**Hand-over after the visit to the pepper growers**

They want a cabless field robot that sprays peppers with a boom, to keep people out of the spray and tractors off the beds. One operator stays in sight with a remote control. We expect to sell 20 a year.

**Field**
- Plants up to 0.7 m tall must pass underneath.
- Wheel lanes are 1.86 m apart, centre to centre, and 0.5 m wide. The robot finds and keeps them by itself.
- Headlands are 4 m deep. It must turn round there with its wheels off the crop.
- Slopes reach 15%, on soft soil.

**Work**
- 8.5 m boom, nozzles every 500 mm, spraying straight down from any height between 0.7 and 1.1 m.
- At least 190 l of spray, plus a tenth of that in clean rinsing water. Payload 350 kg in all.
- At least 4.5 km/h, and six hours away from their 48 V charger.
- Spray lines rated for 8 bar.
- The operator wants a remote view all round from above the crop.

**Shed and road**
- Door 3.6 m wide and 2.4 m high; trailer bed 4 m long.
- No more than 1,300 kg empty.

**Safety and weather**
- Anyone standing beside it must be able to stop it.
- A dead machine must be towable out of the crop.
- Rain, dust and spray chemicals; IP44.

**Money**
Works cost should stay under 45,000 euros, with no more than 10,000 euros of special tooling.

**Who builds it**
We are a mid-sized farm machinery maker with machining, sheet metal, welding and coating. Foundries, forges, plastics moulders, gear cutters, printing bureaus and electronics houses all supply firms like ours.

The designer's answer:

**What the field asks of the machine**

1. *Loads.* At the mass limit the loaded robot weighs 1,650 kg. On rough ground one front wheel can hang, and its side then stands on one rear wheel: 1,650 / 2 = 825 kg. I choose 800 x 140 tractor-tread tyres rated 900 kg. A 15% slope plus rolling resistance of a tenth of the weight needs 16.2 kN x (0.148 + 0.1) = 4.0 kN of pull.

2. *A rigid frame.* A pivoting axle would keep all wheels down, but adds joints and cost. With one wheel hanging, the two that then carry most still pull 2 x 650 / 0.4 = 3.3 kN at peak. That is enough on the level but not on the full slope. A pivoting axle would cure it; the growers must say whether they want one or can live with backing out.

**Turning inside 4 m**

3. *Four steered wheels.* Front steering at 45° needs a circle of about 8 m. Skid steering drags each tyre sideways with 0.8 x 4.05 = 3.2 kN, twice the peak drive pull, on a leg over a metre long. So each wheel steers ±90° and the robot spins on the spot. At crop height its legs stay within a 3.1 m circle.

4. *Steering torque.* Turning a standing tyre under 825 kg takes about 8.1 kN x 0.8 x 0.053 m = 343 N m, with 53 mm as the contact patch's mean radius. A 400 W motor on a 500:1 worm gearbox gives 1.27 x 500 x 0.48 = 305 N m rated and 450 peak. The worm holds without a brake.

5. *Steering shaft.* The gearbox rides on the shaft and is held by a torque arm, so the weldment needs no machined seat. Two 32013 taper roller bearings carry the leg. The shaft is 65 outside and 36 inside. Peak pull bends it with 1,625 N x 1,165 mm / 24,400 mm³ = 78 MPa; a closing brake gives 99 MPa. The motor's cables run up the bore.

**Driving a wheel in a half-metre lane**

6. *Motor above, chain down.* A right-angle reducer outside the leg at axle height would end 240 from the wheel's centre. Of the 250 available, that leaves 10 for cover, screws and steering error. I put the gearmotor at 920 above the ground and drive the axle by a 16B-1 chain. The shroud and its screw heads then end 213 from the wheel's centre.

7. *Torque and speed.* A 1.8 kW motor gives 5.8 x 50 x 20/12 x 0.9 = 435 N m, so four wheels pull 4.35 kN. At 3,000 rpm the wheel turns at 36 rpm, or 5.4 km/h. The chain pulls 435 / 0.081 = 5.4 kN against a strength of 60 kN. Two 30210 bearings carry the axle.

8. *Dead robot.* Each spring brake has a latching hand lever, and each steering worm a 13 mm hexagon for a spanner.

**A boom that lifts level and fits the shed**

9. *Parallelogram lift.* A single pivoting arm would tilt the nozzles through 55° over the lift; a vertical slide would run in spray and dust. Four equal links, 650 long, keep the boom upright over 600 of travel. One screw actuator pushes between two hoops on the upper links. Its arm is shortest at the top, 166, where the links reach 589 out. About 85 kg of boom then needs 834 N x 589 / 166 = 3.0 kN, or 3.4 kN with the links, of its 8 kN.

10. *Wings fold forward.* Folded upward, a 2.87 m wing would stand near 4 m tall. Each wing swings 90° forward on an upright pin, with its own actuator. The truss is 40 x 40 x 3 tube in S355. Link and hinge pins are 20 mm stainless steel in composite bushes, which need no grease.

**Where liquid and energy sit**

11. *Low tank.* The tank lies under the frame, between the wheels, with a tower up to the filler. It holds about 230 l to the brim, for 215 l of spray. Filled that far, the liquid lifts its roof with about 3 kPa; a cross member and two keepers hold it down.

12. *HDPE by rotational moulding.* Blow or injection moulds for this size would break the tooling budget. A thin aluminium shell mould suits 20 a year, and asks for even 6 mm walls and generous radii.

13. *Pump.* Seventeen 02 tips at 3 bar take 13.6 l/min and the stirrer up to 11, within the pump's 30.

14. *Battery plus generator.* On level soil, half full, driving takes 13.8 kN x 0.1 x 1.25 m/s / 0.8 = 2.2 kW; with pump and electronics I expect 3 kW. Six hours need 18 kWh, or two 85 kg batteries. One 9.6 kWh battery with a 27 kg, 2 kW generator serves instead, if the petrol lasts: the generator must add 8.4 kWh, over four hours' running, and its fuel for that has to be worked out. The battery stands in front, opposite the boom.

**What 20 a year pays for**

15. The cost aim rules out patterns, dies and press tools for the structure. It is sawn tube and laser-cut plate, welded in jigs and powder coated. S235 serves the body frame; S355 the arms, legs, links and boom.

16. Covers are 2 mm aluminium 5052, folded with an inside radius of 3. Shafts are turned from 42CrMo4, bearing housings from C45. Drives, bearings, actuators, valves and electronics are bought, except the spray controller's board.

**Stops, sight and cables**

17. Each arm cover carries a stop button. These and the radio stop act on a two-channel safety relay that drops drives, actuators, brakes and generator ignition without software. Spinning, reversing and folding need the remote's held button.

18. A dome camera hangs from a mast, which hides about 34° straight ahead from it. A fixed camera with a 90° lens, screwed to the mast's front, covers that gap. Two antennas and a front lidar guide the robot. Cables pass glands, hang in loops at the links and go up the steering shafts. Hoses loop at links and hinges.

**Making**
- Frame, legs, links, boom: saw, laser, weld, coat; mask the bolted drive seats.
- Shafts and housings: turn, drill, mill the shafts' keyways and grind their seats.
- Covers: laser, fold, weld where needed, coat.
- Tank: mould, then rout filler and drill ports.

**Assembly**
1. Weld the frame; fit rinse tank, then the main tank in its cradle from below.
2. Bolt on the steering heads. Build each leg complete, slide its shaft up through the bearings and tighten the nut. Then fit its steering gearbox and motor from above.
3. Add end panels, link brackets, machines and electrics, then sides and pods.
4. Fit lift, arm covers, deck and mast.
5. Hang the boom and wings; connect and test the hoses.

For service, a leg drops out once its cables, gearbox and nut are off. The battery lifts out through the deck hatch. A jack screw tightens the chain.

**Check against the brief**

The model below doesn't yet have the stronger tyres, the further stop buttons on body and boom, and the wings' break-back joints asked for here. All three must be in before any robot is released. A pivoting axle isn't in it either, and waits for the growers' word.
- Crop 0.7 m: met, 800 under the side cradles.
- Lanes: met, 1,860 apart, with 37 to spare outboard. Lane keeping: to be tested.
- Headland: met by the wheels. The boom swings over the crop's edge.
- Boom: met; 17 nozzles spray 17 x 0.5 = 8.5 m, as wide as the truss. One more on each side would spray 9.5 m. The outermost clip holds each wing's pipe 185 from its end. Pitch 500 across the hinges: met.
- Tip height: met, 627 to 1,227, always upright.
- Liquid: met, 215 l and about 21 l for rinsing.
- Payload 350 kg: met for tyres and steering on level ground, by calculation. At the mass limit, a hanging wheel on a 15% cross slope puts more than 900 kg on one tyre, so tyres and rims with a higher rating must be chosen for the load worked out there, then tested. The steering's 450 N m peak must be checked against that load and tyre too.
- Speed: met, 5.4 km/h. Slope: 4.35 against 4.0 kN by calculation with all wheels down, but missed at 3.3 with one hanging; to be tested on soft soil.
- Six hours: to be tested.
- 48 V charging: met.
- Mass: 1,050 kg estimated. Adding up the pieces comes nearer 1,180 of the 1,300 allowed. What the model still lacks must be added to that sum, and the first one must be weighed.
- Door and trailer: met, about 3.2 m wide, 2.1 high and 3.1 long when folded.
- 8 bar: the pump is rated for it; the lines are to be tested.
- IP44: to be tested. The body has open vents, so protection rests on the sealed devices inside. Spray chemicals: not shown; coating, hoses, seals and nylon valve bodies must be checked against the growers' products.
- All-round view: met; the fixed camera's 90° cover the 34° that the mast hides from the dome camera. Over the deck it sees the crop's tops from about 4.4 m ahead of the robot.
- Stops: met only near the body's corners. The buttons stand 1.97 m apart along each side and 2.07 across the front, so from midway the nearest is about 1 m off, farther than an arm reaches; each side and the front need one more in the middle. Missed along the boom too; behind its middle the nearest button is out of arm's reach, and from a wing's tip it is over 3 m away. The boom must carry buttons within reach all along it, from ahead and from behind, on the same relay. Their number and places, and leads that pass the links, hinges and break-back joints, have to be worked out.
- Towing: the brakes can be freed and the wheels steered by hand; the drag through the gears is to be tested.
- Cost and tooling: not costed; both must be added up against the 45,000 and 10,000 euros before release. Welded tube, flat sheet, bought drives and the shell mould serve them.

Trade-offs: the track cannot be adjusted. The wings have no break-back joint, so one that hits a post is damaged, and one that hits a person doesn't give way. Each must get a sprung one that gives way both backward and forward, as a wing sweeps either way when the robot spins, its release force worked out; it adds weight to the lift. A blocked wing stresses its top tube to an estimated 270 MPa.

design.py (build123d, millimetres) builds the pieces and their assembly, and ends with product, the parts list, where each made piece names the folder of its shop programs. Part 1 of 6:

FILE: design.py
"""High-clearance boom-spraying field robot: four steered and driven wheels, a lifting and folding 8.5 m boom, a dome camera.
x runs along the rows with the boom at -x, y to the robot's left, z up from the ground."""

import math
from collections import defaultdict
from contextlib import contextmanager
from functools import cache

from build123d import *


def sin(degrees):
    return math.sin(math.radians(degrees))


def cos(degrees):
    return math.cos(math.radians(degrees))


def tan(degrees):
    return math.tan(math.radians(degrees))


X, Y, Z = Vector(1, 0, 0), Vector(0, 1, 0), Vector(0, 0, 1)
SIDES = (-1, 1)
CLEAR = {3: 3.4, 4: 4.5, 5: 5.5, 6: 6.6, 8: 9, 10: 11, 12: 13.5, 16: 17.5}  # clearance holes
PILOT, RIVET_HOLE = 3.2, 7  # for tapping screws 4.2 and rivet nuts M5
RIVET_COLLAR, RIVET_THREAD = (9.4, 1.5), 5.5

# Stock: width, height, wall, corner radius
RAIL_TUBE = (60, 100, 4, 8)
ARM_TUBE = (200, 100, 5, 10)
LEG_TUBE = (160, 80, 5, 10)
POST_TUBE = (60, 60, 4, 8)
LINK_TUBE = (40, 50, 3, 6)
BOOM_TUBE = (40, 40, 3, 6)
HOOP_TUBE = (40, 40, 5, 8)
BAR = BOOM_TUBE[0]
BEARING_FIT, SLIDING_FIT, CUP_FIT = 0.015, 0.02, 0.06  # k6, g6, P7
SEAT_RADIUS = 1.5  # at a bearing's shoulder: the most that its cone clears
CRUSH_TUBES = {8: (13, 2), 10: (16, 2.5), 12: (18, 2)}  # diameter and wall, where a bolt goes through box section; welded and dressed flush
SKIN = 2  # all covers
BEND, PLATE_BEND = 1.5, 2.25  # inside radius, in thicknesses

# Chassis
WHEELBASE, TRACK = 1800, 1900
CORNERS = {"rear right": (-1, -1), "front right": (1, -1), "front left": (1, 1), "rear left": (-1, 1)}
FRONT_STEER, STEER_RANGE = -15, 90
FRAME_END, RAIL_Y, FRAME_Z = 823, 600, 1187
FRAME_TOP = FRAME_Z + RAIL_TUBE[1]
RAIL_IN, RAIL_OUT = RAIL_Y - RAIL_TUBE[0] / 2, RAIL_Y + RAIL_TUBE[0] / 2
END_X = FRAME_END - RAIL_TUBE[0] / 2
CROSS_X = (-470, 130, 470)
DECK_Z, DECK_Y, VISOR_X = 1598, 675, 915
DECK_RAIL_Y = RAIL_OUT + BAR / 2
DECK_BAR_X = (BAR / 2 - FRAME_END, -525, 20, FRAME_END - BAR / 2)
DECK_RAIL_SCREWS, DECK_BAR_SCREWS = (-760, -460, -150, -90, 340, 760), (-250, 250)
SILL_SCREWS = {"rear": (-550, -350), "front": (400, 540)}
END_SCREWS = [side * y for side in SIDES for y in (445, 552)]
EYE_X, EYE_CAP_T = 610, 20
TRAY_T = 3
TRAY_Z = FRAME_TOP + TRAY_T

# Arms and steering heads, in the arm's frame: x outward from the steering axis
ARM_ANGLE, ARM_NOSE, ARM_HOLE, KEY_HOLE = 45, 100, 126, 18
ARM_ROOT = (TRACK / 2 - RAIL_OUT) / sin(ARM_ANGLE)
ARM_PAD, ARM_PAD_T, ARM_PAD_BORE = (196, 180), 12, 125.5
ARM_END, ARM_DRAIN = (192, 92, 8), (8, 60, -32)  # welded all round, corner to corner; drain: diameter, across, up
CABLE_POST, CABLE_POST_X, CABLE_POST_Y, CABLE_GATE = (100, 140, 5), -325, 26, 1402
HEAD_Z, HEAD_FLANGE_T, HEAD_PCD, HEAD_SCREW_COUNT, HEAD_SPIGOT = 1153, 14, 160, 8, 8
HEAD_CLOCK = 180 / HEAD_SCREW_COUNT
HEAD_BEARING = (65, 100, 23, 23, 17.5, 26)  # 32013: bore, outside, width, cone, cup, rollers
HEAD_CONES = (12, 140)  # backs of the cones, from the housing's foot
STEERING_SPACER = (72, HEAD_CONES[1] - HEAD_CONES[0] - 2 * HEAD_BEARING[3])
HEAD_OUTSIDE = [(112, HEAD_SPIGOT), (186, HEAD_SPIGOT + HEAD_FLANGE_T), (125, HEAD_CONES[1])]  # diameter, end
HEAD_INSIDE = [(HEAD_BEARING[1] - CUP_FIT, HEAD_CONES[0] + HEAD_BEARING[2]), (90, HEAD_CONES[1] - HEAD_BEARING[2]), (HEAD_BEARING[1] - CUP_FIT, HEAD_CONES[1])]
HEAD_SEAL, HEAD_NUT, DUST_RING_T = (75, 100, 10), (65, 85, 12), 0.5  # nut KM13, which stands above the housing for a hook spanner
END_STOP_R, END_STOP_ANGLE, STOP_LUG, STOP_LUG_R = 83, 105, (28, 29, 12), 77  # the leg's lug meets a screw's head at 95 degrees each way
SEAT_BAR, TORQUE_ARM, TORQUE_BUSH = (50, 30, 25), 140, (12, 30, 24, 20)  # bush: bore, outside, lengths of its inner and outer sleeve
WORM_Z, WORM_OFFSET, WORM_HEIGHT, WORM_AXIS, WORM_MOTOR_X, WORM_RATIO = FRAME_TOP + SEAT_BAR[2], 75, 80, 45, -138, 500
STEER_MOTOR = (60, 105, 8, 50, 14, 70, 5, 30)  # frame, length, flange, spigot, shaft, bolt circle, screw, shaft's length
READER_X, READER_PITCH, READER_H, ENCODER_RING, ENCODER_SCREW_Z = 56, 28, 12, [(81.5, 11), (69, 19)], 15
SHAFT_Z, SHAFT_FLANGE_T, SHAFT_PCD, SHAFT_BORE, SHAFT_PILOT = 1130, 14, 120, 36, 5
SHAFT_SEAT = HEAD_Z + HEAD_CONES[0] - SHAFT_Z
SHAFT_THREAD = (HEAD_Z + HEAD_CONES[1] - SHAFT_Z - 3, WORM_Z - SHAFT_Z)  # M65 x 2
# 65 / 36 in bending: 78 MPa at the wheel's peak pull, 99 MPa when its brake closes
SHAFT_OUTSIDE = [(50, 0), (150, SHAFT_FLANGE_T), (HEAD_SEAL[0], SHAFT_SEAT), (65 - SLIDING_FIT, 62), (64.4, 136), (65 - SLIDING_FIT, SHAFT_THREAD[0]), (65, SHAFT_THREAD[1]), (55, 282)]
SHAFT_KEY, SHAFT_KEY_AT = (16, 10, 70, 6), 222  # DIN 6885: width, height, length, depth in the shaft; 51 MPa rated, 76 peak, in a steel hub
CABLE_BUSH = (32, 40, 2, 16)  # in both mouths of the shaft: bore, flange, its thickness, length

# Legs, in the leg's frame: y outward from the steering axis
AXLE_Z, TYRE_W, LUGS, RIM_D = 400, 140, 18, 508
WHEEL_Y = -20  # the tyre runs 30 clear of the leg, for mud and stones
WEB_Y, WEB_T, RIB_T, RIB_X, RIB_LEAN, RIB_KNEE = 82, 8, 6, 102, 12, 1005
LEG_FOOT, PAD_T, PAD, GUARD_T = 295, 15, (220, 140), 4
LEG_TOP = SHAFT_Z - PAD_T
BOX_Y, BOX_Z = WEB_Y - LEG_TUBE[0] / 2, LEG_TOP - LEG_TUBE[1] / 2
CABLE_HOLE, LEG_HOLE = 25, 50
RIB_KNEE_Y, RIB_TOP = 80, 1120
TAB, TAB_T = 30, 6
TAB_PLACES = ((1100, -1), (860, 1), (560, -1))  # height, and outside (1) or inside its rib
HUB_Y, HUB_PCD, HUB_L = 92, 138, 117
HUB_OUTSIDE = [(108, HUB_Y - WEB_Y), (162, 22), (108, HUB_L)]
HUB_BEARING = (50, 90, 21.75, 20, 17, 20)  # 30210
HUB_CONES = (12, HUB_L - 12)
CONE_SPACER = (58, HUB_CONES[1] - HUB_CONES[0] - 2 * HUB_BEARING[3])
HUB_INSIDE = [(HUB_BEARING[1] - CUP_FIT, HUB_CONES[0] + HUB_BEARING[2]), (80, HUB_CONES[1] - HUB_BEARING[2]), (HUB_BEARING[1] - CUP_FIT, HUB_L)]
HUB_SEAL, HUB_NUT = (65, 90, 10), (45, 65, 10)  # nut KM9
HEAVY_WASHER = (10.5, 25, 4)  # DIN 7349, under the hub's bolts; the web is bare under them, the hub and the reducer
DISC_Y, DISC_T, WHEEL_PCD, WHEEL_PILOT = -32, 6, 114.3, 70  # five M12 on 114.3, as on car and trailer hubs
AXLE_Y = WHEEL_Y + DISC_Y
AXLE_PILOT, AXLE_RELIEF = 8, (42.6, 3)
SPACER_L, SPROCKET_L, TEETH_AT, KEYWAYS = 16, 70, 18, 2
SPROCKET_Y = HUB_Y - HUB_CONES[0] + SPACER_L
SPROCKET_SEAT = SPROCKET_Y - AXLE_Y
AXLE_OUTSIDE = [(WHEEL_PILOT - 0.1, 0), (150, 14), (HUB_SEAL[0], HUB_Y - HUB_CONES[1] - AXLE_Y), (50 + BEARING_FIT, 66), (49.4, 105), (50 + BEARING_FIT, SPROCKET_SEAT - 2),
                (48 - SLIDING_FIT, SPROCKET_SEAT + SPROCKET_L - 2), (HUB_NUT[0], 232)]  # ends in M45 x 1.5
# Two keys in each sprocket, of which 1.5 bear: rated, peak and braking, 70, 105 and 135 MPa on the axle, 57, 85 and 109 on the reducer
AXLE_KEY, REDUCER_KEY, KEY_AT = (14, 9, 63, 5.5), (12, 8, 63, 5), 33.5
AXLE_KEY_AT = SPROCKET_SEAT + KEY_AT
CHAIN_PITCH, CHAIN_LINKS, CHAIN_CENTRES, CHAIN_LEAN = 25.4, 58, 532.4, 12.5  # 16B-1, 60 kN: it pulls 5.4 kN rated (26 MPa in its joints) and 8 kN peak
ROLLER, TOOTH_W, CHAIN_INSIDE, CHAIN_OUTSIDE, CHAIN_PLATE = 15.88, 16.2, 17, 32, 21
MOTOR_SPROCKET, WHEEL_SPROCKET = (12, 109, 40, 69, REDUCER_KEY), (20, 174, 48, 80, AXLE_KEY)  # teeth, tips, bore, hub, key
CHAIN_Y = SPROCKET_Y + TEETH_AT + TOOTH_W / 2
DRIVE_X, DRIVE_Z = CHAIN_CENTRES * sin(CHAIN_LEAN), AXLE_Z + CHAIN_CENTRES * cos(CHAIN_LEAN)
REDUCER, REDUCER_BOLTS, REDUCER_MOTOR_X, REDUCER_RATIO = 130, 90, -127, 50
CHAIN_SLACKEN, CHAIN_TAKE_UP = 4, 18
NUT_PLATE, NUT_PLATE_BORE = (120, 120, 10), MOTOR_SPROCKET[3] + 4
END_WASHER = (56, 8)
JACK, JACK_GAP, JACK_Y = (44, 32, 15), 6, WEB_Y - 17  # the block of the screw that tightens the chain
DRIVE_MOTOR, BRAKE, MOTOR_ENCODER = (110, 150, 12, 95, 19, 130, 8, 40), (100, 40), (54, 26)
BRAKE_YOKE, BRAKE_KNOB, BRAKE_PIVOT, BRAKE_RELEASE = (55, 58, 12), (68, 20), 6, 15  # yoke: radii, width; knob: reach, diameter
POWER_GLAND, GLAND_RISE, GLAND_REACH = 30, 19, (-147, -55)  # the angled gland of the motor's flying lead

# Shrouds
SHROUD_X, SHROUD_Y, SHROUD_TOP, SHROUD_KNEE, SHROUD_TAPER, SHROUD_FOOT, SHROUD_NOTCH = 267, 190, 1135, 975, 14.5, 285, 220
SHROUD_BACK, SHROUD_HEM, SHROUD_WAIST = BOX_Y - LEG_TUBE[0] / 2, 850, (84, 760)
END_SLOT, END_SLOT_Y, END_SLOT_Z = (90, 30), (0, 118), (1108, 1060, 1012, 935, 887)
BACK_SLOT, BACK_SLOT_PITCH, BACK_SLOT_Z = (110, 40), (165, 60), 1025
BACK_SCREWS = [(side * 82, BOX_Z + up * 18) for side in SIDES for up in SIDES]
STAY_W, STAY_T, STAY_Y, STAY_Z, STAY_TAB, STAY_L, STAY_BEND, STAY_SCREWS, STAY_SLOT = 50, 4, 132, 775, 62, 150, 60, (26, 50), (70, 14)
STAY_PLATE = (90, 90, 6)

# Covers of the body
CREASE, SILL_Y, SILL_Z = (748, 1523), 810, FRAME_Z - SKIN
BODY_END = FRAME_END + SKIN
SIDE_LEAN = math.degrees(math.atan2(SILL_Y - CREASE[0], CREASE[1] - SILL_Z))
SEAM_X, POD_NOTCH_X = -122, -310
ARM_NOTCH = (585, 715, 1430)  # x in the sides, y in the ends, top
VISOR_Z, FLANGE_IN, SILL_IN, COVER_GAP = 1565, 634, 580, 4
HANDLE_AT, HANDLE = (-290, 1478), (145, 66)
LATCH_Z, LATCH_PITCH = (1490, 1355), 30
DOOR_X, DOOR_W, DOOR_TOP, DOOR_L, DOOR_LEAN, DOOR_OPENING_Z = 230, 420, (753, 1516), 200, 25, 1508
DOOR_LOCK, DOOR_CHEEK, DOOR_LAP, HINGE_SCREWS, LOCK_GRIP = (155, 160), 45, 10, (-150, 0, 150), 60
STRIKE_T, STRIKE_X, STRIKE_HALF, STRIKE_RAMP = 4, 206, 12, (22, 5)
KNUCKLES, DOOR_OPEN = 7, 180
REAR_OPENING = (-70, 420, 1545)
BRACKET_GAP = 3  # the rear is three panels, which come off past the link brackets
LOUVRE, LOUVRE_AT, LOUVRE_PITCH = (105, 14), (650, 1508), 27
CONTROL_DOOR, CONTROL_DOOR_AT, DISPLAY = (340, 310), (-252, 1432), (160, 140)
NOSE_X, NOSE_Y, NOSE_Z, NOSE_SCREW_Z, NOSE_FLANGE = 1050, 590, (1535, 1450, 1335), (1549, 1319), 26
HATCH, HATCH_X, HATCH_LAP, HATCH_GAP, GASKET = (620, 760), 450, 30, 1, (10, 1.5)  # the battery lifts out here
SERVICE_LID, SERVICE_AT = (280, 240), (-660, 445)  # over the rear drivers
COVER_W, COVER_TIP, COVER_TIP_W, COVER_TIP_Z, COVER_BEVEL = 300, 200, 80, 1333, 50
COVER_BROW, COVER_RISE = (62, 1460), 3
BRACKET_L, BRACKET_W, BRACKET_H, BRACKET_T, BRACKET_SCREW, BRACKET_X = COVER_TIP - SKIN - ARM_NOSE - ARM_END[2], 56, 40, 5, (15, 25), -140
STOP_AT, STOP_HOLE = 78, 22.3  # down the sloping face

# Side cradles and pods
CRADLE_X, CRADLE_Y, CRADLE_Z, CRADLE_LEAN, CRADLE_FLOOR_T = (-160, 330), 990, 820, 40, 4
CRADLE_MID = sum(CRADLE_X) / 2
BRACE_Z = 1250
LASH_LUG, LASH_SLOT, LASH_AT = (100, 44, 8), (50, 18), 400  # on the front braces, so far down them
BEARER_END, POD_SCREWS = 950, (870, 925)
POD_Z = FRAME_TOP + BAR + SKIN
POD = [(700, POD_Z), (977, POD_Z), (1060, 1192), (1060, 1155)]
POD_HEEL = [(815, 1080), (790, 1088), (700, 1195)]
POD_W = CRADLE_X[1] - CRADLE_X[0] + BAR + 2 * SKIN + 2
POD_SLOT = (36, 12, 205)
MOUNT_X, MOUNT_Y, MOUNT_PITCH, MOUNT_H, MOUNT_FOOT_T = 40, 790, 200, 20, 4
BULKHEAD_AT, BULKHEAD_RISE, BULKHEAD_TAIL = (260, 940), 36, 55  # fill coupling on the left, exhaust on the right
FILL_COUPLING, EXHAUST_OUTLET = ((25, -20), (50, 35), (37, 50), (56, 80)), ((25, -20), (40, 45), (25, 85))
PUMP_HEAD_X, STRAINER_Y, STRAINER_HOLE = 160, -120, 72  # the strainer's bowl drops out through the cradle's floor
STRAINER_L, SUCTION_L, CHECK_L = 76, 60, 80  # strainer, suction valve and check valves
SHIELD_Y = (730, 830)  # how far the heat shield's top and ends reach out
SENSOR_X, SENSOR_PITCH, SENSOR_STRAP = -30, 50, (36, 5)
SENSOR_KNEE, SENSOR_DROP, SENSOR_TILT = 35, 85, 20  # the strap is bent outward, so that a view of 30 degrees each way misses the cradle
LIP_BAR, FUEL_CAP, FUEL_HOLE = (POD_W - 16, 18, 6), (-80, -105), 90

# Tank
# 230 l to the brim, for 215 l of liquid
TANK_X, TANK_W, TANK_Z, TANK_R, TANK_WALL = (-780, -50), 1060, 940, 40, 6
TOWER_X, TOWER_W, TOWER_Z, TOWER_R = (-405, -105), 540, 1585, 20
FILLER_D, NECK_BORE, NECK_D, NECK_FLANGE, NECK_H, NECK_THREAD = 210, 200, 220, 250, 38, 14  # ISO 9357
COLLAR_HOLE, BASKET_L = 250, 220
LID_X = sum(TOWER_X) / 2
TANK_PORT, PIPE_THREAD = 36, (26.44, 1.814)  # G3/4
SUMP, SUMP_X, SUMP_R = (320, 220, 50), -465, 16  # leaning 8.5 degrees, under 5 l stay behind
TANK_RIB, TANK_RIB_X, TANK_RIB_Y = (90, 330, 12, 20), (-590, -465, -340), 310  # width, length, height, flank angle
BEARER_X, TANK_TRAY_T, TANK_LIP, TANK_EAR = (-680, -250), 2, 80, (60, 10)
TANK_PLAY, TANK_PAD, TANK_PAD_Y = 12, (100, 28, 16), 400  # room on every side for the moulding's 1% and its growth in the sun, filled by foam
TANK_TOP = FRAME_Z - TANK_PLAY
# Full, the liquid lifts the roof with 3 kPa, 1.9 kN: the cross member and two keepers hold it down on foam strips, and beads stiffen it behind them
KEEPER_Y, TANK_STRIP, STRIP_PITCH = 325, (320, 28, 16), 330
ROOF_RIB, ROOF_RIB_X, ROOF_RIB_Y = (110, 200, 22, 45), -628, (-400, -240, -80, 80, 240, 400)  # width, length, height, flank angle
ROOF_RIB_R = 16
JET_D = 3.5  # the stirrer takes 9 to 11 l/min at 3 bar, a twentieth of the tank; with all 17 tips open the pump can still hold 4.4 bar
RINSE_TANK, RINSE_X, RINSE_WALL, RINSE_SCREWS = (130, 2 * KEEPER_Y + BAR, 300), -10, 4, (100, 2 * KEEPER_Y)  # 22 l, a tenth of the tank
RINSE_NECK, RINSE_NECK_AT, RINSE_OUTLET = (50, 40, 12), (-40, 200), (35, 230)  # neck: diameter, height, thread
TANK_POST_Y = TANK_W / 2 + TANK_PLAY + BAR / 2

# Lift
LINK_Y, LINK_L, LINK_GAP, LINK_TILT, LINK_END = 500, 650, 225, 4.5, 24
PIVOT_X, PIVOT_Z = -868, 1500
LIFT_RANGE = (-30, 25)  # from level
FORK_W, FORK_T, FORK_NOSE = 66, 5, 25
LINK_BRACKET_Z, LINK_BOLT_Z = (1200, 1588), (1335, 1440)
PIN_D, PIN_PLAY, PIN_SPIGOT, FLAG_T, FLAG_REACH = 20, 0.04, 14, 4, 28
SLEEVE_D, SLEEVE_L, BUSH_D, BUSH_FLANGE = 32, 52, 23, 1.5
FLOATING_L = 44  # the left links guide the boom; on the right the eyes float 4.5 each way, for the tolerance of the weldments
HOOP_X, HOOP_Z, HOOP_SLOPE, HOOP_FOOT = (-225, -455), 198, 30, -1
HOOP_HALF = LINK_Y - LINK_TUBE[0] / 2 - (HOOP_Z - HOOP_FOOT) / tan(HOOP_SLOPE)
# The rod pushes midway between the hoops, on an arm of 166 or more: 3.4 kN hold the boom at the top
LIFT_EYE, LIFT_FOOT, LIFT_LUG_T, LIFT_LUG_L, EYE_PIN, EYE_W, CLEVIS_DEPTH = (sum(HOOP_X) / 2, 135), (-910, 1050), 12, 150, 12, 36, 42
LIFT_FOOT_EDGE, LIFT_HEEL_END, LIFT_HEEL_R = 25, 6, 20  # the foot's front edge from the member's back, its heel's blunt end and throat
LIFT_ACTUATOR = (502, 50, 36, 62, 130, LIFT_LUG_T, LIFT_LUG_T)  # pin to pin drawn in, tube, rod, motor, its length, tabs at foot and rod

# Boom
BOOM_X, CHORD_Z, BOOM_HALF, HINGE_Y, WING_GAP = -1600, 1010, 4250, 1380, 3
BOOM_FRONT, CHORD_TOP = BOOM_X + BAR / 2, CHORD_Z + BAR / 2
POST_TOP, TOP_BAR_Z = 1475, 1395
RAFTER_Z, RAFTER_SLOPE, WING_Z, WING_SLOPE, STRUT_Y = 1412, 10, 1260, 9.5, 2320
WING_ROOT = HINGE_Y + WING_GAP
WING_CAP, WING_DRAIN = (BAR - 2 * BOOM_TUBE[2], BAR - 2 * BOOM_TUBE[2], 3), (6, 12, 9)  # drain and vent: diameter, from the low end, above the underside
WING_STOP, WING_STOP_Z = (26, 50, WING_GAP), (1060, 1180)  # dressed in the jig, so that the open wing stands in line
# A switch behind each hinge sees the wing's flag just before the stops meet, and the driver then closes them at a third of the actuator's force
SWITCH_SHELF, SWITCH_FLAG, SWITCH_Z, SWITCH_REACH, FLAG_GAP = (72, 70, 6), (70, 50, 4), 1200, 45, 15
WING_SWITCH, SWITCH_FOOT, SWITCH_PITCH = (64, 40, 40), 14, 30
SWITCH_Y = HINGE_Y - SWITCH_SHELF[0] / 2
GUSSET_T, GUSSET, SMALL_GUSSET = 4, (70, 120), (45, 60)
HINGE_OFFSET, LUG_T, LUG_R, LUG_BASE, EYE_R = 25, 10, 22, 72, 16
FIXED_LUG_Z = (1000, 1240)
WING_LUG_Z = (FIXED_LUG_Z[0] + LUG_T + BUSH_FLANGE, FIXED_LUG_Z[1] - LUG_T - 3)
LEVER, FOLD_OPEN, ANCHOR_T, ANCHOR_BOLT_Y = 100, 486, 12, (850, 950)
LEVER_BASE, LEVER_TAIL = 130, (40, 18, 4, 20)  # the tail's length, its height at root and tip, and its root's radius
ANCHOR_KNEE, ANCHOR_EDGE, ANCHOR_SLEEVE_D = 50, 30, 18
FITTED_BOLT = (11, 45.5, 65)  # DIN 609 M10: shank, its length, length; at the actuator's 12 kN each takes 13 kN, 137 MPa
HINGE_X, FOLD_Z = BOOM_FRONT + HINGE_OFFSET, WING_LUG_Z[1] + LUG_T / 2
FOLD_X, ANCHOR_Y = HINGE_X + LEVER * cos(45), HINGE_Y + LEVER * sin(45) - FOLD_OPEN
FOLD_ACTUATOR = (340, 40, 30, 54, 110, ANCHOR_T, LUG_T)
PIPE_D, PIPE_WALL, PIPE_Z, PIPE_PORT, PIPE_RUN_OUT = 20, 1.5, 962, 7, 35
FLUSH_THREAD, FLUSH_SEAT = (20.96, 1.814, 12), 22  # G1/2: every pipe end has a screw cap to flush through
NOZZLE_PITCH = 500  # the same from tip to tip, for an even dose
CENTRE_NOZZLES = [k * NOZZLE_PITCH for k in range(-2, 3)]
WING_NOZZLES = [k * NOZZLE_PITCH for k in range(3, 9)]
CENTRE_PIPE, WING_PIPE = ((nozzles[0] - PIPE_RUN_OUT, nozzles[-1] + PIPE_RUN_OUT) for nozzles in (CENTRE_NOZZLES, WING_NOZZLES))
CENTRE_FEED, WING_FEED = -170, 1600
NOZZLE_DROP, TURRET_X, TIP_SEAT = 26, -32, 22
CENTRE_HANGERS, WING_HANGERS = (-835, -110, 110, 835), (1875, 2850, 3350, 3850)
HANGER, CLIP_RISE, CLIP_REACH, CLIP_T = (36, 45, 6), 12.8, 18.5, 2.2
PIPE_X = BOOM_X + HANGER[2] / 2 + CLIP_RISE
VALVE_BOLTS_Y, VALVE_OUTLETS_Y, RELIEF_Y = (-220, -60), (-240, -170, -100), -45

# Deck fittings
MAST_X, MAST_TOP, MAST_FOOT, MAST_FOOT_T, MAST_BOLTS, MAST_PAD_T = -655, 2030, 120, 8, 92, 10
MAST_HEAD, MAST_HEAD_T, MAST_HEAD_W = [(40, 0), (75, 35), (175, 35)], 5, 60
CONDUIT, CONDUIT_AT, CONDUIT_Z = (16, 12), (-43, 18), (DECK_Z - MAST_PAD_T - 8, 1995)  # for the camera's lead: outside, bore
TIE, TIE_Z = (1.5, 8), (1650, 1935)
CAMERA_X, WEATHER_X, HEAD_SCREWS, CAMERA_TILT_Z, CAMERA_PAN = -135, 135, 36, -222, -105
FRONT_CAMERA, FRONT_CAMERA_Z, FRONT_CAMERA_PITCH, FRONT_LEAD = (50, 44, 56), 1890, 60, (-5, 7)  # sees what the mast hides from the dome camera; its lead drops inside the mast
ANTENNA_AT = (-195, 610)
ANTENNA_POST, ANTENNA_TAP = [(22, 80), (15.875, 96)], 24  # 5/8-11 UNC for the antenna above, M10 below
LAMP_AT, RECEIVER_X = (868, 610), 550
LAMP_TAB, ANTENNA_TAB = (57, 40, 10), (40, 40, 12)
GLAND, ARM_GLAND = (16, 19, 20, 7, 9), (32, 36, 35, 21, 15)  # thread, across flats, height, bore, length of thread
GLAND_AT = [(x, side * y) for x, y in ((ANTENNA_AT[0], 545), (755, 560)) for side in SIDES]
RECEIVER_GLAND_X = RECEIVER_X + 90

# Electrics on the trays: length, width, height, and the places of the copies
MODULES = {
    "Wheel driver": ((150, 55, 75), [(a * 645, b * 520) for a, b in CORNERS.values()]),
    "Steering driver": ((140, 40, 65), [(a * 645, b * 430) for a, b in CORNERS.values()]),
    "Main switch": ((70, 70, 80), [(215, -510)]),
    "Main fuse": ((240, 40, 50), [(400, -449)]),
    "Distribution box": ((360, 90, 80), [(360, -380)]),
    "Converter": ((130, 74, 50), [(352, -510)]),
    "Navigation computer": ((200, 120, 65), [(300, 495)]),
    "Vehicle controller": ((160, 64, 45), [(300, 385)]),
    "Horn": ((60, 60, 50), [(-690, 300)]),
    "Regulating valve": ((90, 90, 170), [(-625, 150)]),
    "Actuator driver": ((120, 70, 40), [(-660, -125)]),
    "Controller box": ((170, 130, 60), [(-665, -280)]),
}
EAR, EAR_T = 8, 4
PLUG_H, SOCKET_PITCH = 12, 38
BUS_ROWS = [  # the distribution box's keyed sockets: y, diameter, and what each takes
    (-25, 32, ["minus", "plus", "pump", *[f"{corner} wheel" for corner in CORNERS]]),
    (6, 20, [*[f"{corner} steering" for corner in CORNERS], "48 V out", "24 V in", "actuators", "CAN", "ignition"]),
    (31, 20, [*[f"{corner} {use}" for use in ("brake", "stop") for corner in CORNERS], "radio"]),
]
BUS_SOCKETS = {name: ((k - len(names) // 2) * SOCKET_PITCH, y, d) for y, d, names in BUS_ROWS for k, name in enumerate(names)}
BUS_SOCKETS |= {name: (side * 4 * SOCKET_PITCH, BUS_ROWS[0][0], 20) for side, name in zip(SIDES, ("main switch", "pilot"))}
# The motor's lead ends in four single-pole plugs of 16 and its brake's M8 plug, staggered so that they pass the steering shaft's bushes one by one: 16 + a core of 7 + the encoder's cable of 6 = 29 in 32.
# The encoder's cable has an M8 plug at this end: 10 + 20 = 30.
MOTOR_CORES, FAN_OUT = {"U": (36, -13, 16), "V": (60, -13, 16), "W": (36, 13, 16), "earth": (60, 13, 16), "motor brake": (10, 13, 10)}, (48, 0, 55)
DRIVER_SOCKETS = {"feed": (-54, 0, 32), "CAN": (-20, -13, 16), "brake": (-20, 13, 16), "encoder": (10, -13, 10), **MOTOR_CORES}
FUSE_SOCKETS = {name: ((k - 2.5) * SOCKET_PITCH, 0, 32) for k, name in enumerate(["charger", "generator", "switch", "bus minus", "minus", "plus"])}
SOCKETS = {"Distribution box": BUS_SOCKETS, "Wheel driver": DRIVER_SOCKETS, "Main fuse": FUSE_SOCKETS}
BATTERY, BATTERY_X, BATTERY_BOLTS, BATTERY_EYES = (500, 600, 255), 450, (380, 636), (240, 550)
BOARD, BOARD_HOLES, BOARD_Z, BOX_LID_T, BOX_SCREWS = (130, 90, 1.6), (120, 80), 10, 4, (156, 116)
BOX_GLANDS, BOX_TERMINAL_Y = (-36, 0, 36), 36


# ---------------------------------------------------------------- ways of building

UP = (Align.CENTER, Align.CENTER, Align.MIN)
DOWN = (Align.CENTER, Align.CENTER, Align.MAX)
FLIP = Rot(180, 0, 0)


def frame(origin, z=Z, x=None):
    """A place from its origin and the ways of its axes."""
    return Plane(origin=origin, x_dir=x, z_dir=z).location


def ring(diameter, count, start=0):
    return [Rot(0, 0, start + 360 * k / count) * Pos(diameter / 2, 0) for k in range(count)]


def square(length, width=None):
    return [Pos(a * length / 2, b * (width or length) / 2) for a, b in CORNERS.values()]


def drill(diameter, depth, seats):
    """Holes from each seat down its -z."""
    with Locations(*seats):
        Cylinder(diameter / 2, depth, align=DOWN, mode=Mode.SUBTRACT)


def pierce(diameter, reach, seats):
    """Holes that reach both ways from each seat."""
    with Locations(*seats):
        Cylinder(diameter / 2, 2 * reach, mode=Mode.SUBTRACT)


def window(size, radius, reach, seats):
    """Openings with round corners that reach both ways from each seat."""
    for seat in seats:
        with BuildSketch(Plane(seat)) as opening:
            SlotOverall(*size) if 2 * radius >= size[1] else RectangleRounded(*size, radius)
        extrude(opening.sketch, amount=reach, both=True, mode=Mode.SUBTRACT)


def boss(diameter, length, *seats):
    with Locations(*seats):
        Cylinder(diameter / 2, length, align=UP)


def block(size, radius, seat=Location(), mode=Mode.ADD):
    """A box with round upright corners that stands on the seat."""
    with BuildSketch(Plane(seat)) as plan:
        RectangleRounded(*size[:2], radius)
    extrude(plan.sketch, amount=size[2], mode=mode)


def turn(points, mode=Mode.ADD):
    """Revolves an outline of (radius, z) about z."""
    with BuildSketch(Plane.XZ) as section:
        Polygon(*points, align=None)
    revolve(section.sketch, Axis.Z, mode=mode)


def contour(start, steps, edge=1, bore=False):
    """(radius, z) along a turned face through (diameter, end) steps; every free corner has a lead-in, a chamfer or on a low step a ramp."""
    sign, points = -1 if bore else 1, []
    for k, (diameter, end) in enumerate(steps):
        for z, other, way in ((steps[k - 1][1] if k else start, k - 1, 1), (end, k + 1, -1)):
            rise = sign * (diameter - steps[other][0]) / 2 if 0 <= other < len(steps) else 2 * edge
            if rise > 1.2 * edge:
                points += [(diameter / 2 - sign * edge, z), (diameter / 2, z + way * edge)][::way]
            else:
                points.append((diameter / 2, z + way * 2 * edge * (rise > 0)))
    return points


def solid_of(outside):
    return [(0, outside[0][1]), *outside, (0, outside[-1][1])]


def round_shoulder(shaft, diameter, z):
    """The radius between a bearing's seat and its shoulder."""
    fillet(shaft.edges().filter_by(GeomType.CIRCLE).filter_by(lambda edge: abs(2 * edge.radius - diameter) + abs(edge.arc_center.Z - z) < 0.01), SEAT_RADIUS)


def tube(stock, length, start=0, end=0, mitre=0):
    """Box section along x from 0 to length. Its ends lean by start and end degrees toward +z; mitre turns the start toward +y."""
    width, height, wall, radius = stock
    with BuildPart() as bar:
        with BuildSketch(Plane.YZ.offset(-2 * width)):
            RectangleRounded(width, height, radius)
            RectangleRounded(width - 2 * wall, height - 2 * wall, radius - wall, mode=Mode.SUBTRACT)
        extrude(amount=length + 4 * width)
        split(bisect_by=Plane((0, 0, 0), z_dir=(1, -tan(mitre), -tan(start))))
        split(bisect_by=Plane((length, 0, 0), z_dir=(-1, 0, tan(end))))
    return bar.part


def sleeved(bolt):
    """The hole for a bolt's crush tube."""
    return CRUSH_TUBES[bolt][0] + 0.2


def crush_tube(bolt, length):
    diameter, wall = CRUSH_TUBES[bolt]
    with BuildPart() as sleeve:
        Cylinder(diameter / 2, length)
        Cylinder(diameter / 2 - wall, length, mode=Mode.SUBTRACT)
    return sleeve.part


def sides_of(facet):
    return list(zip(facet, facet[1:] + facet[:1]))


def normal_of(facet):
    return sum((p.cross(q) for p, q in sides_of(facet)), Vector()).normalized()


def common_side(one, other):
    """The numbers of two sides that lie along each other."""
    for i, (p, q) in enumerate(sides_of(one)):
        way = (q - p).normalized()
        for j, ends in enumerate(sides_of(other)):
            low, high = sorted((v - p).dot(way) for v in ends)
            if all((v - p).cross(way).length < 0.01 for v in ends) and min(high, (q - p).length) - max(low, 0) > 1:
                return i, j


def folded(thick, out, *outlines, meets=(), bend=BEND):
    """Sheet metal behind flat facets, given by their corners; the first looks toward out. Each further facet hangs
    on an earlier one by a bend. Other common sides, and those with the facets in meets, are corner seams whose inner edges meet."""
    facets = [[Vector(*p) for p in outline] for outline in (*outlines, *meets)]
    if normal_of(facets[0]).dot(Vector(out)) < 0:
        facets[0].reverse()
    radius, back, bends = bend * thick, defaultdict(float), []
    for k in range(1, len(facets)):
        for count, m in enumerate(m for m in range(min(k, len(outlines))) if common_side(facets[m], facets[k])):
            i, j = common_side(facets[m], facets[k])
            (p, q), (r, s) = sides_of(facets[m])[i], sides_of(facets[k])[j]
            if (q - p).dot(s - r) > 0:
                facets[k].reverse()
                j = common_side(facets[m], facets[k])[1]
            angle = normal_of(facets[m]).get_angle(normal_of(facets[k]))
            convex = normal_of(facets[m]).cross(normal_of(facets[k])).dot(q - p) > 0
            if count == 0 and k < len(outlines):
                back[m, i] = back[k, j] = (radius + thick * convex) * tan(angle / 2)
                bends.append((m, i, k, j, angle, convex))
            else:
                back[m, i] = back[k, j] = thick * tan(angle / 2)
    flats = []
    for k, facet in enumerate(facets[:len(outlines)]):
        normal, ways = normal_of(facet), [(q - p).normalized() for p, q in sides_of(facet)]
        flats.append([corner + (ways[i] * back[k, (i - 1) % len(facet)] - ways[i - 1] * back[k, i]) / ways[i - 1].cross(ways[i]).dot(normal) for i, corner in enumerate(facet)])
    with BuildPart() as sheet:
        for flat in flats:
            extrude(Face(Wire.make_polygon(flat)), amount=thick, dir=-normal_of(flat))
        for m, i, k, j, angle, convex in bends:
            (p, q), (r, s), normal = sides_of(flats[m])[i], sides_of(flats[k])[j], normal_of(flats[m])
            way = (q - p).normalized()
            low, high = max(0, (s - p).dot(way)), min((q - p).length, (r - p).dot(way))
            corners = {side for n, side, *_ in bends if n == m}  # two bends that meet get a relief
            low, high = low + thick * ((i - 1) % len(flats[m]) in corners), high - thick * ((i + 1) % len(flats[m]) in corners)
            a, b = p + way * low, p + way * high
            axis = Axis(a - normal * (radius + thick), way) if convex else Axis(a + normal * radius, -way)
            revolve(Face(Wire.make_polygon([a, b, b - normal * thick, a - normal * thick])), axis, angle)
    return sheet.part


def band(path, width):
    """The facets of a strip that follows (x, z) points, centred on y = 0."""
    return [[(p[0], -width / 2, p[1]), (q[0], -width / 2, q[1]), (q[0], width / 2, q[1]), (p[0], width / 2, p[1])] for p, q in zip(path, path[1:])]


def both_sides(half):
    """A closed outline from its half at +x."""
    return half + [(-x, y) for x, y in reversed(half)]


def rounded_outline(points, radius):
    with BuildSketch() as outline:
        Polygon(*points, align=None)
        fillet(outline.vertices(), radius)
    return outline.sketch


def eye_outline(before, centre, radius, after):
    """A lug: anticlockwise through the points before, round an eye, and on through the points after."""
    def touch(point, side):
        reach = Vector(*point) - Vector(*centre)
        return Vector(*centre) + reach.normalized().rotate(Axis.Z, side * math.degrees(math.acos(radius / reach.length))) * radius
    with BuildSketch() as outline:
        with BuildLine():
            first, last = touch(before[-1], 1), touch(after[0], -1)
            Polyline(last, *after, *before, first)
            TangentArc(first, last, tangent=first - Vector(*before[-1]))
        make_face()
    return outline.sketch


def keyway(key, seat):
    """A closed keyway whose floor lies on the seat."""
    with BuildSketch(Plane(seat)) as slot:
        SlotOverall(key[2], key[0])
    extrude(slot.sketch, amount=key[1], mode=Mode.SUBTRACT)


def key_seat(key, diameter, z):
    """Where a key lies in a shaft along z: on its +x side."""
    return frame((diameter / 2 - key[3], 0, z), X, Z)


# ---------------------------------------------------------------- places that several pieces share

def rib_x(z):
    return RIB_X + (z - AXLE_Z) * tan(RIB_LEAN)


def shroud_x(z):
    return SHROUD_X - max(SHROUD_KNEE - z, 0) * tan(SHROUD_TAPER)


def side_y(z):
    return SILL_Y - (z - SILL_Z) * tan(SIDE_LEAN)


def bevel_y(z):
    return DECK_Y + (DECK_Z - z) * (CREASE[0] - DECK_Y) / (DECK_Z - CREASE[1])


def on_side(x, z, side=1):
    """A seat on the leaning side of the body."""
    return frame((x, side * side_y(z), z), (0, side * cos(SIDE_LEAN), sin(SIDE_LEAN)), X)


def on_bevel(x, z, side=1):
    return frame((x, side * bevel_y(z), z), (0, side * (DECK_Z - CREASE[1]), CREASE[0] - DECK_Y), X)


def on_door(x, down):
    """A seat on the side door, from the middle of its top edge."""
    return frame((x, DOOR_TOP[0] + down * sin(DOOR_LEAN), DOOR_TOP[1] - down * cos(DOOR_LEAN)), (0, cos(DOOR_LEAN), sin(DOOR_LEAN)), -X)


def door_depth(down):
    """From the door's face to the wall behind it."""
    at = on_door(0, down).position
    return (at.Y - side_y(at.Z)) * cos(SIDE_LEAN) / cos(DOOR_LEAN - SIDE_LEAN)


def on_end(y, z, end):
    return frame((end * BODY_END, y, z), X * end, Y * end)


def on_shroud_end(y, z, side=1):
    lean = SHROUD_TAPER * (z < SHROUD_KNEE)
    return frame((side * shroud_x(z), y, z), (side * cos(lean), 0, -sin(lean)), Y * side)


def rafter_top(y):
    return RAFTER_Z - (y - LINK_Y - BAR / 2) * tan(RAFTER_SLOPE)


def wing_top(y):
    return WING_Z - (y - WING_ROOT) * tan(WING_SLOPE)


def module_seat(piece, x, y):
    """The rear wheel drivers are turned round, so that each motor's socket lies toward its corner."""
    return Pos(x, y, TRAY_Z) * Rot(0, 0, 180 * (piece == "Wheel driver" and x < 0))


def ear_seats(piece):
    length, width, _ = MODULES[piece][0]
    return [Pos(side * (length / 2 + EAR), side * (12 - width / 2), EAR_T) for side in SIDES]


TAB_SEATS = [Pos(side * rib_x(z), SHROUD_Y, z) * Rot(0, side * RIB_LEAN, 0) * frame((side * out * (RIB_T + TAB) / 2, 0, 0), Y, X) for z, out in TAB_PLACES for side in SIDES]
BRACKET_SEATS = [frame((0, side * BRACKET_SCREW[0], BRACKET_SCREW[1]), X) for side in SIDES]
BRACKET_PLACES = [Pos(COVER_TIP - SKIN, 0, FRAME_Z + ARM_TUBE[2] + BRACKET_H) * FLIP] + [Pos(BRACKET_X, side * (COVER_W / 2 - SKIN), FRAME_TOP) * Rot(0, 0, side * 90) for side in SIDES]
COVER_SEATS = [[place * seat * Pos(0, 0, SKIN) for seat in BRACKET_SEATS] for place in BRACKET_PLACES]
BROW_SLOPE = math.degrees(math.atan2(COVER_BROW[1] - COVER_TIP_Z, COVER_TIP - COVER_BROW[0]))
STOP_SEAT = Pos(COVER_BROW[0], 0, COVER_BROW[1]) * Rot(0, BROW_SLOPE, 0) * Pos(STOP_AT, 0, 0)
DECK_SEATS = [Pos(x, side * DECK_RAIL_Y, DECK_Z + SKIN) for x in DECK_RAIL_SCREWS for side in SIDES] + [Pos(x, y, DECK_Z + SKIN) for x in DECK_BAR_X for y in DECK_BAR_SCREWS]
HATCH_SEATS = [seat for seat in GridLocations(HATCH[0] / 2 - 12, HATCH[1] / 2 - 12, 3, 3) if seat.position.length > 1]
SERVICE_PLACES, SERVICE_SEATS = [Pos(SERVICE_AT[0], side * SERVICE_AT[1]) for side in SIDES], square(SERVICE_LID[0] - 80, SERVICE_LID[1] - 24)
CONTROL_DOOR_SEATS = square(CONTROL_DOOR[0] - 24, CONTROL_DOOR[1] - 90)
HINGE_LEAF_Z, HINGE_LEAF_DOWN = CREASE[1] + 11, 13
HINGE_LEAVES = [on_bevel(0, HINGE_LEAF_Z), on_door(0, HINGE_LEAF_DOWN)]
LEAF_EDGES = [(leaf * Pos(0, 7.5, 0.5)).position for leaf in HINGE_LEAVES]
KNUCKLE = (LEAF_EDGES[0] + LEAF_EDGES[1]) / 2 + Vector(0, 2.5, 1.8)
DISPLAY_AT = Pos(0, 38)
DISPLAY_SEATS = square(DISPLAY[0] - 14, DISPLAY[1] - 14)
HANDLE_SEATS = [Pos(side * (HANDLE[0] / 2 - 7), 0) for side in SIDES]
NOSE_FACE = frame((NOSE_X, 0, sum(NOSE_Z[:2]) / 2), X, Y)
LIDAR_SEATS = [Pos(side * 56, 0) for side in SIDES]
CHARGE_SOCKET, CHARGE_SEATS = Pos(0, -78), [Pos(side * 24, 0) for side in SIDES]
RECEIVER_SEATS = [Pos(0, side * 68) for side in SIDES]
SENSOR_STRAP_SEATS = [Pos(side * 10, 0) for side in SIDES]
SENSOR_STRAP_Z = POD[3][1] + 10
SENSOR_SEAT = Pos(0, -SENSOR_KNEE) * Rot(-SENSOR_TILT, 0, 0) * Pos(0, -SENSOR_DROP)
SENSOR_SCREWS = [Pos(0, side * SENSOR_PITCH / 2) for side in SIDES]
HOSE_Y = KEEPER_Y + BAR  # hoses pass outside the keepers and the rinse tank
RINSE_PLACE = Pos(RINSE_X, 0, FRAME_Z + BAR)
RINSE_SEATS, RINSE_PORT = [Pos(0, 0, 2 * RINSE_WALL) * seat for seat in square(*RINSE_SCREWS)], Pos(*RINSE_OUTLET) * FLIP
RINSE_MOUTH = Pos(*RINSE_NECK_AT, RINSE_TANK[2] + RINSE_NECK[1])
RINSE_FILLER = Pos(RINSE_X + RINSE_NECK_AT[0], RINSE_NECK_AT[1])
SUMP_FLOOR = frame((SUMP_X, 0, TANK_Z - SUMP[2]), -Z, X)
TANK_PORTS = {"outlet": SUMP_FLOOR * Pos(100, 0), "level": SUMP_FLOOR, "drain": SUMP_FLOOR * Pos(-100, 0) * Rot(0, 0, 180), "stirrer": frame((TANK_X[1] - 110, HOSE_Y, TANK_Z), -Z, X),
              "bypass": Pos(-300, 420, TANK_TOP), "relief": frame((TANK_X[0], -200, TANK_TOP - 75), -X), "fill": frame((TANK_X[1], 130, TANK_TOP - 75), X)}
BULKHEAD = Pos(BULKHEAD_AT[0] - MOUNT_X, BULKHEAD_AT[1] - MOUNT_Y)
REGULATOR_PORTS = {"stirrer": frame((0, 45, 30), Y), "bypass": frame((0, 45, 70), Y), "inlet": frame((0, 45, 110), Y), "outlet": frame((-60, 0, 130), -X, Z)}
ARM_GLAND_SEATS = [frame((CABLE_POST_X + CABLE_POST[2], side * CABLE_POST_Y, CABLE_GATE), X, Z) for side in SIDES]
JACK_SEAT = Pos(DRIVE_X, JACK_Y, DRIVE_Z - REDUCER / 2 - JACK_GAP - JACK[2])
MAST_HEAD_Z = MAST_TOP + MAST_HEAD[-1][1]
LINK_FRAME = Pos(PIVOT_X, 0, PIVOT_Z) * Rot(0, -LINK_TILT, 0)
BOOM_PIVOT = (LINK_FRAME * Pos(-LINK_L, 0, 0)).position
LOWER_LINK_FRAME = Pos(0, 0, -LINK_GAP) * LINK_FRAME
HEAD_SEATS, SHAFT_SEATS, HUB_SEATS, WHEEL_SEATS = ring(HEAD_PCD, HEAD_SCREW_COUNT, HEAD_CLOCK), ring(SHAFT_PCD, 6), ring(HUB_PCD, 6), ring(WHEEL_PCD, 5)
END_STOP_SEATS = [Rot(0, 0, HEAD_CLOCK + side * END_STOP_ANGLE) * Pos(END_STOP_R, 0) for side in SIDES]
TORQUE_EYE = Pos(-TORQUE_ARM, 0)
READER_SEATS = [Pos(READER_X, side * READER_PITCH / 2, WORM_HEIGHT) for side in SIDES]
STEER_MOTOR_SEAT = frame((WORM_MOTOR_X, WORM_OFFSET, WORM_AXIS), X, -Y)
REDUCER_SEAT = frame((DRIVE_X, WEB_Y, DRIVE_Z), Y, X)
DRIVE_MOTOR_SEAT = frame((REDUCER_MOTOR_X, 0, -REDUCER / 2), X, -Y)
HUB_SEAT = frame((0, HUB_Y, AXLE_Z), -Y, X)
SWITCH_SEATS = [Pos(side * SWITCH_PITCH / 2, 0) for side in SIDES]
MOUNT_SEATS, MAST_SEATS = square(MOUNT_PITCH), square(MAST_BOLTS)
HEAD_PAIR = [Pos(0, side * HEAD_SCREWS / 2) for side in SIDES]
FRONT_CAMERA_SEAT = frame((POST_TUBE[0] / 2, 0, FRONT_CAMERA_Z), X, Y)
FRONT_CAMERA_SEATS = [Pos(0, side * FRONT_CAMERA_PITCH / 2) for side in SIDES]
BATTERY_SEATS = [Pos(0, 0, EAR_T) * seat for seat in square(*BATTERY_BOLTS)]
LATCH_SEATS = [Pos(side * LATCH_PITCH / 2, 0) for side in SIDES]
POD_SEATS = [Pos(x, y, POD_Z) for x in CRADLE_X for y in POD_SCREWS]
POD_LIPS = {side: frame((CRADLE_MID + side * (SENSOR_X - CRADLE_MID), POD[3][0], SENSOR_STRAP_Z), Y, -X) for side in SIDES}
FUEL_SEAT = Pos(2 * CRADLE_MID - MOUNT_X - FUEL_CAP[0], MOUNT_Y - FUEL_CAP[1], POD_Z)
NOSE_SEATS = [on_end(side * LINK_Y, z, 1) for side in SIDES for z in NOSE_SCREW_Z]
END_SEATS = {end: [on_end(y, FRAME_Z + RAIL_TUBE[1] / 2, end) for y in END_SCREWS] for end in SIDES}
REAR_TOP_SEATS = [on_end(y, DECK_Z - BAR / 2, -1) for y in END_SCREWS]
CONTROL_DOOR_SEAT = on_end(*CONTROL_DOOR_AT, -1)


def anchor_seats(side=1):
    """The anchor's two bolts, on the rafter's centre line, from the actuator's pin."""
    return [frame((0, side * (y - ANCHOR_Y), rafter_top(y) - BAR / 2 / cos(RAFTER_SLOPE) - FOLD_Z), X) for y in ANCHOR_BOLT_Y]


# ---------------------------------------------------------------- the frame

@cache
def make_rail():
    with BuildPart() as rail:
        add(tube(RAIL_TUBE, 2 * FRAME_END))
        pierce(RIVET_HOLE, 2 * RAIL_TUBE[2], [Pos(FRAME_END + x, 0, -RAIL_TUBE[1] / 2) for places in SILL_SCREWS.values() for x in places])
        pierce(sleeved(10), RAIL_TUBE[1], [Pos(FRAME_END + x, 0) for x in BEARER_X])
    return rail.part


@cache
def make_rail_sleeve():
    return crush_tube(10, RAIL_TUBE[1])


@cache
def make_cross_member():
    with BuildPart() as member:
        add(tube(RAIL_TUBE, 2 * RAIL_IN))
    return member.part


@cache
def make_tank_keeper():
    """Holds the tank's roof down beside the tower, and carries the rinse tank."""
    start = CROSS_X[0] + RAIL_TUBE[0] / 2
    with BuildPart() as keeper:
        add(tube(BOOM_TUBE, CROSS_X[1] - CROSS_X[0] - RAIL_TUBE[0]))
        pierce(RIVET_HOLE, 2 * BOOM_TUBE[2], [Pos(RINSE_X + side * RINSE_SCREWS[0] / 2 - start, 0, BAR / 2) for side in SIDES])
    return keeper.part


@cache
def make_end_member():
    with BuildPart() as member:
        add(tube(RAIL_TUBE, 2 * RAIL_IN))
        pierce(RIVET_HOLE, 2 * RAIL_TUBE[2], [frame((RAIL_IN + y, -RAIL_TUBE[0] / 2, 0), Y) for y in END_SCREWS])
    return member.part

@cache
def make_lifting_post():
    with BuildPart() as post:
        add(tube(POST_TUBE, DECK_Z - EYE_CAP_T - FRAME_TOP))
    return post.part


@cache
def make_lifting_cap():
    with BuildPart() as cap:
        block((*POST_TUBE[:2], EYE_CAP_T), POST_TUBE[3])
        pierce(16, EYE_CAP_T, [Location()])
    return cap.part


@cache
def make_link_post():
    with BuildPart() as post:
        add(tube(POST_TUBE, DECK_Z - BAR - FRAME_TOP))
        pierce(sleeved(12), POST_TUBE[1], [Pos(z - FRAME_TOP, 0) for z in LINK_BOLT_Z])
    return post.part


@cache
def make_post_sleeve():
    return crush_tube(12, POST_TUBE[1])


@cache
def make_front_post():
    with BuildPart() as post:
        add(tube(POST_TUBE, DECK_Z - BAR - FRAME_TOP))
        pierce(RIVET_HOLE, 2 * POST_TUBE[2], [Pos(z - FRAME_TOP, 0, POST_TUBE[1] / 2) for z in NOSE_SCREW_Z])
    return post.part


@cache
def make_deck_rail():
    with BuildPart() as rail:
        add(tube(BOOM_TUBE, 2 * FRAME_END))
        pierce(RIVET_HOLE, 2 * BOOM_TUBE[2], [Pos(FRAME_END + x, 0, BAR / 2) for x in DECK_RAIL_SCREWS])
    return rail.part


@cache
def make_deck_bar():
    with BuildPart() as bar:
        add(tube(BOOM_TUBE, 2 * RAIL_OUT))
        pierce(RIVET_HOLE, 2 * BOOM_TUBE[2], [Pos(RAIL_OUT + y, 0, BAR / 2) for y in DECK_BAR_SCREWS])
    return bar.part


@cache
def make_rear_deck_bar():
    with BuildPart() as bar:
        add(make_deck_bar())
        pierce(RIVET_HOLE, 2 * BOOM_TUBE[2], [frame((RAIL_OUT + y, BAR / 2, 0), Y) for y in END_SCREWS])
    return bar.part


@cache
def make_mast_pad():
    first, second = DECK_BAR_X[:2]
    with BuildPart() as pad:
        block((second - first - BAR, MAST_FOOT + 20, MAST_PAD_T), 3, Pos((first + second) / 2 - MAST_X, 0))
        pierce(8, MAST_PAD_T, MAST_SEATS)
        pierce(CABLE_HOLE, MAST_PAD_T, [Location()])
        pierce(CONDUIT[0] + 0.5, MAST_PAD_T, [Pos(*CONDUIT_AT)])
    return pad.part


@cache
def make_lamp_tab():
    with BuildPart() as tab:
        block(LAMP_TAB, 2, Pos(FRAME_END + LAMP_TAB[0] / 2 - LAMP_AT[0], 0))
        pierce(8, LAMP_TAB[2], [Location()])
    return tab.part


@cache
def make_antenna_tab():
    with BuildPart() as tab:
        block(ANTENNA_TAB, 2)
        pierce(10, ANTENNA_TAB[2], [Location()])
    return tab.part


def tray(start, end):
    """A tray from x = start to the end member, cut back round the two posts, with holes for the rivet nuts of what stands on it."""
    post, wide, narrow = end * (END_X - POST_TUBE[0] / 2 - 8), RAIL_IN - 5, LINK_Y - POST_TUBE[0] / 2 - 10
    half = [(start, wide), (post, wide), (post, narrow), (end * END_X, narrow)]
    with BuildPart() as plate:
        extrude(rounded_outline(half + [(x, -y) for x, y in reversed(half)], 6), amount=TRAY_T, dir=Z)
        pierce(RIVET_HOLE, 2 * EAR_T, [Pos(x, y) * seat for piece, (_, places) in MODULES.items() for x, y in places if x * end > 0 for seat in ear_seats(piece)])
    return plate.part


@cache
def make_rear_tray():
    with BuildPart() as plate:
        add(tray(CROSS_X[0] + 15, -1))
    return plate.part


@cache
def make_front_tray():
    with BuildPart() as plate:
        add(tray(CROSS_X[1] - 15, 1))
        pierce(CLEAR[8], 2 * EAR_T, [Pos(BATTERY_X, 0) * seat for seat in BATTERY_SEATS])
    return plate.part


@cache
def make_lift_foot():
    """Hooks under the rear member, with a heel that bears at the member's front wall; x and y are the robot's x and z from the actuator's pin."""
    back, under = -FRAME_END - LIFT_FOOT[0], FRAME_Z - LIFT_FOOT[1]
    top = under + RAIL_TUBE[1] - RAIL_TUBE[3]
    front, heel, heel_low = back + LIFT_FOOT_EDGE, back + RAIL_TUBE[0] - RAIL_TUBE[3], under - LIFT_HEEL_END
    throat = (front, heel_low - (heel - front))
    with BuildPart() as plate:
        extrude(eye_outline([(heel, heel_low), (heel, under), (back, under), (back, top), (back - 28, top), (back - 40, 26)], (0, 0), LUG_R, [(front, -30), throat]), amount=LIFT_LUG_T, dir=Z)
        fillet(plate.edges().filter_by(Axis.Z).sort_by_distance(throat)[0], LIFT_HEEL_R)
        pierce(EYE_PIN + 0.1, LIFT_LUG_T, [Location()])
    return plate.part


@cache
def make_cradle_post():
    with BuildPart() as post:
        add(tube(BOOM_TUBE, FRAME_Z - CRADLE_Z - BAR / 2))
    return post.part


@cache
def make_cradle_foot():
    with BuildPart() as bar:
        add(tube(BOOM_TUBE, CRADLE_Y - RAIL_Y + BAR))
    return bar.part


@cache
def make_cradle_brace():
    with BuildPart() as brace:
        add(tube(BOOM_TUBE, (BRACE_Z - CRADLE_Z - BAR / 2) / cos(CRADLE_LEAN), CRADLE_LEAN - 90, CRADLE_LEAN))
    return brace.part


@cache
def make_lashing_lug():
    """Stands on its edge y = 0."""
    length, height, thick = LASH_LUG
    with BuildPart() as lug:
        with BuildSketch() as outline:
            Rectangle(length, height, align=(Align.CENTER, Align.MIN))
            fillet(outline.vertices().group_by(Axis.Y)[-1], height / 3)
        extrude(amount=thick)
        window(LASH_SLOT, LASH_SLOT[1], thick, [Pos(0, height / 2)])
    return lug.part


@cache
def make_cradle_bar():
    with BuildPart() as bar:
        add(tube(BOOM_TUBE, CRADLE_X[1] - CRADLE_X[0] - BAR))
    return bar.part


@cache
def make_pod_bearer():
    with BuildPart() as bar:
        add(tube(BOOM_TUBE, BEARER_END - RAIL_IN))
        pierce(RIVET_HOLE, 2 * BOOM_TUBE[2], [Pos(y - RAIL_IN, 0, BAR / 2) for y in POD_SCREWS])
    return bar.part


@cache
def make_cradle_floor():
    """Its origin is the middle of the four rubber mounts."""
    with BuildPart() as plate:
        block((CRADLE_X[1] - CRADLE_X[0] - BAR - 30, CRADLE_Y - RAIL_Y, CRADLE_FLOOR_T), 10, Pos(CRADLE_MID - MOUNT_X, (CRADLE_Y + RAIL_Y) / 2 - MOUNT_Y))
        pierce(CLEAR[8], CRADLE_FLOOR_T, MOUNT_SEATS)
        window((MOUNT_PITCH - 60, MOUNT_PITCH - 60), 20, CRADLE_FLOOR_T, [Location()])  # cooling air
        pierce(STRAINER_HOLE, CRADLE_FLOOR_T, [Pos(PUMP_HEAD_X, STRAINER_Y)])
        pierce(CLEAR[12], CRADLE_FLOOR_T, [BULKHEAD])
    return plate.part


@cache
def make_heat_shield():
    """Shuts the generator's pod off from the electrics: its back lies on the right rail, its top laps under the pod."""
    ends, back, top, low = (CRADLE_X[0] + BAR / 2, CRADLE_X[1] - BAR / 2), -RAIL_OUT, POD_Z - SKIN - 1, FRAME_Z + RAIL_TUBE[3]
    wall = [(ends[0], back, low), (ends[1], back, low), (ends[1], back, top), (ends[0], back, top)]
    roof = [(ends[0], back, top), (ends[1], back, top), (ends[1], -SHIELD_Y[0], top), (ends[0], -SHIELD_Y[0], top)]
    cheeks = [[(x, back, low), (x, back, top - 2 * SKIN), (x, -SHIELD_Y[1], top - 2 * SKIN), (x, -SHIELD_Y[1], low)] for x in ends]
    with BuildPart() as shield:
        add(folded(SKIN, Y, wall, roof, *cheeks))
    return shield.part


# ---------------------------------------------------------------- arms and steering heads

@cache
def make_arm():
    with BuildPart() as arm:
        add(tube(ARM_TUBE, ARM_ROOT + ARM_NOSE, mitre=-ARM_ANGLE))
        pierce(ARM_HOLE, ARM_TUBE[1], [Pos(ARM_ROOT, 0)])
        pierce(KEY_HOLE, ARM_TUBE[1], [Pos(ARM_ROOT, 0) * seat for seat in HEAD_SEATS])  # the housing's screws go in from above
    return arm.part


@cache
def make_arm_end():
    """Shuts the arm's nose, so that the leg's tilting moment enters all four walls; x across the arm, y up."""
    with BuildPart() as plate:
        block(ARM_END, ARM_TUBE[3] - 4)
        pierce(ARM_DRAIN[0], ARM_END[2], [Pos(side * ARM_DRAIN[1], ARM_DRAIN[2]) for side in SIDES])
    return plate.part


@cache
def make_arm_pad():
    with BuildPart() as pad:
        block((*ARM_PAD, ARM_PAD_T), 12)
        pierce(ARM_PAD_BORE, ARM_PAD_T, [Location()])
        pierce(CLEAR[10], ARM_PAD_T, HEAD_SEATS)
    return pad.part
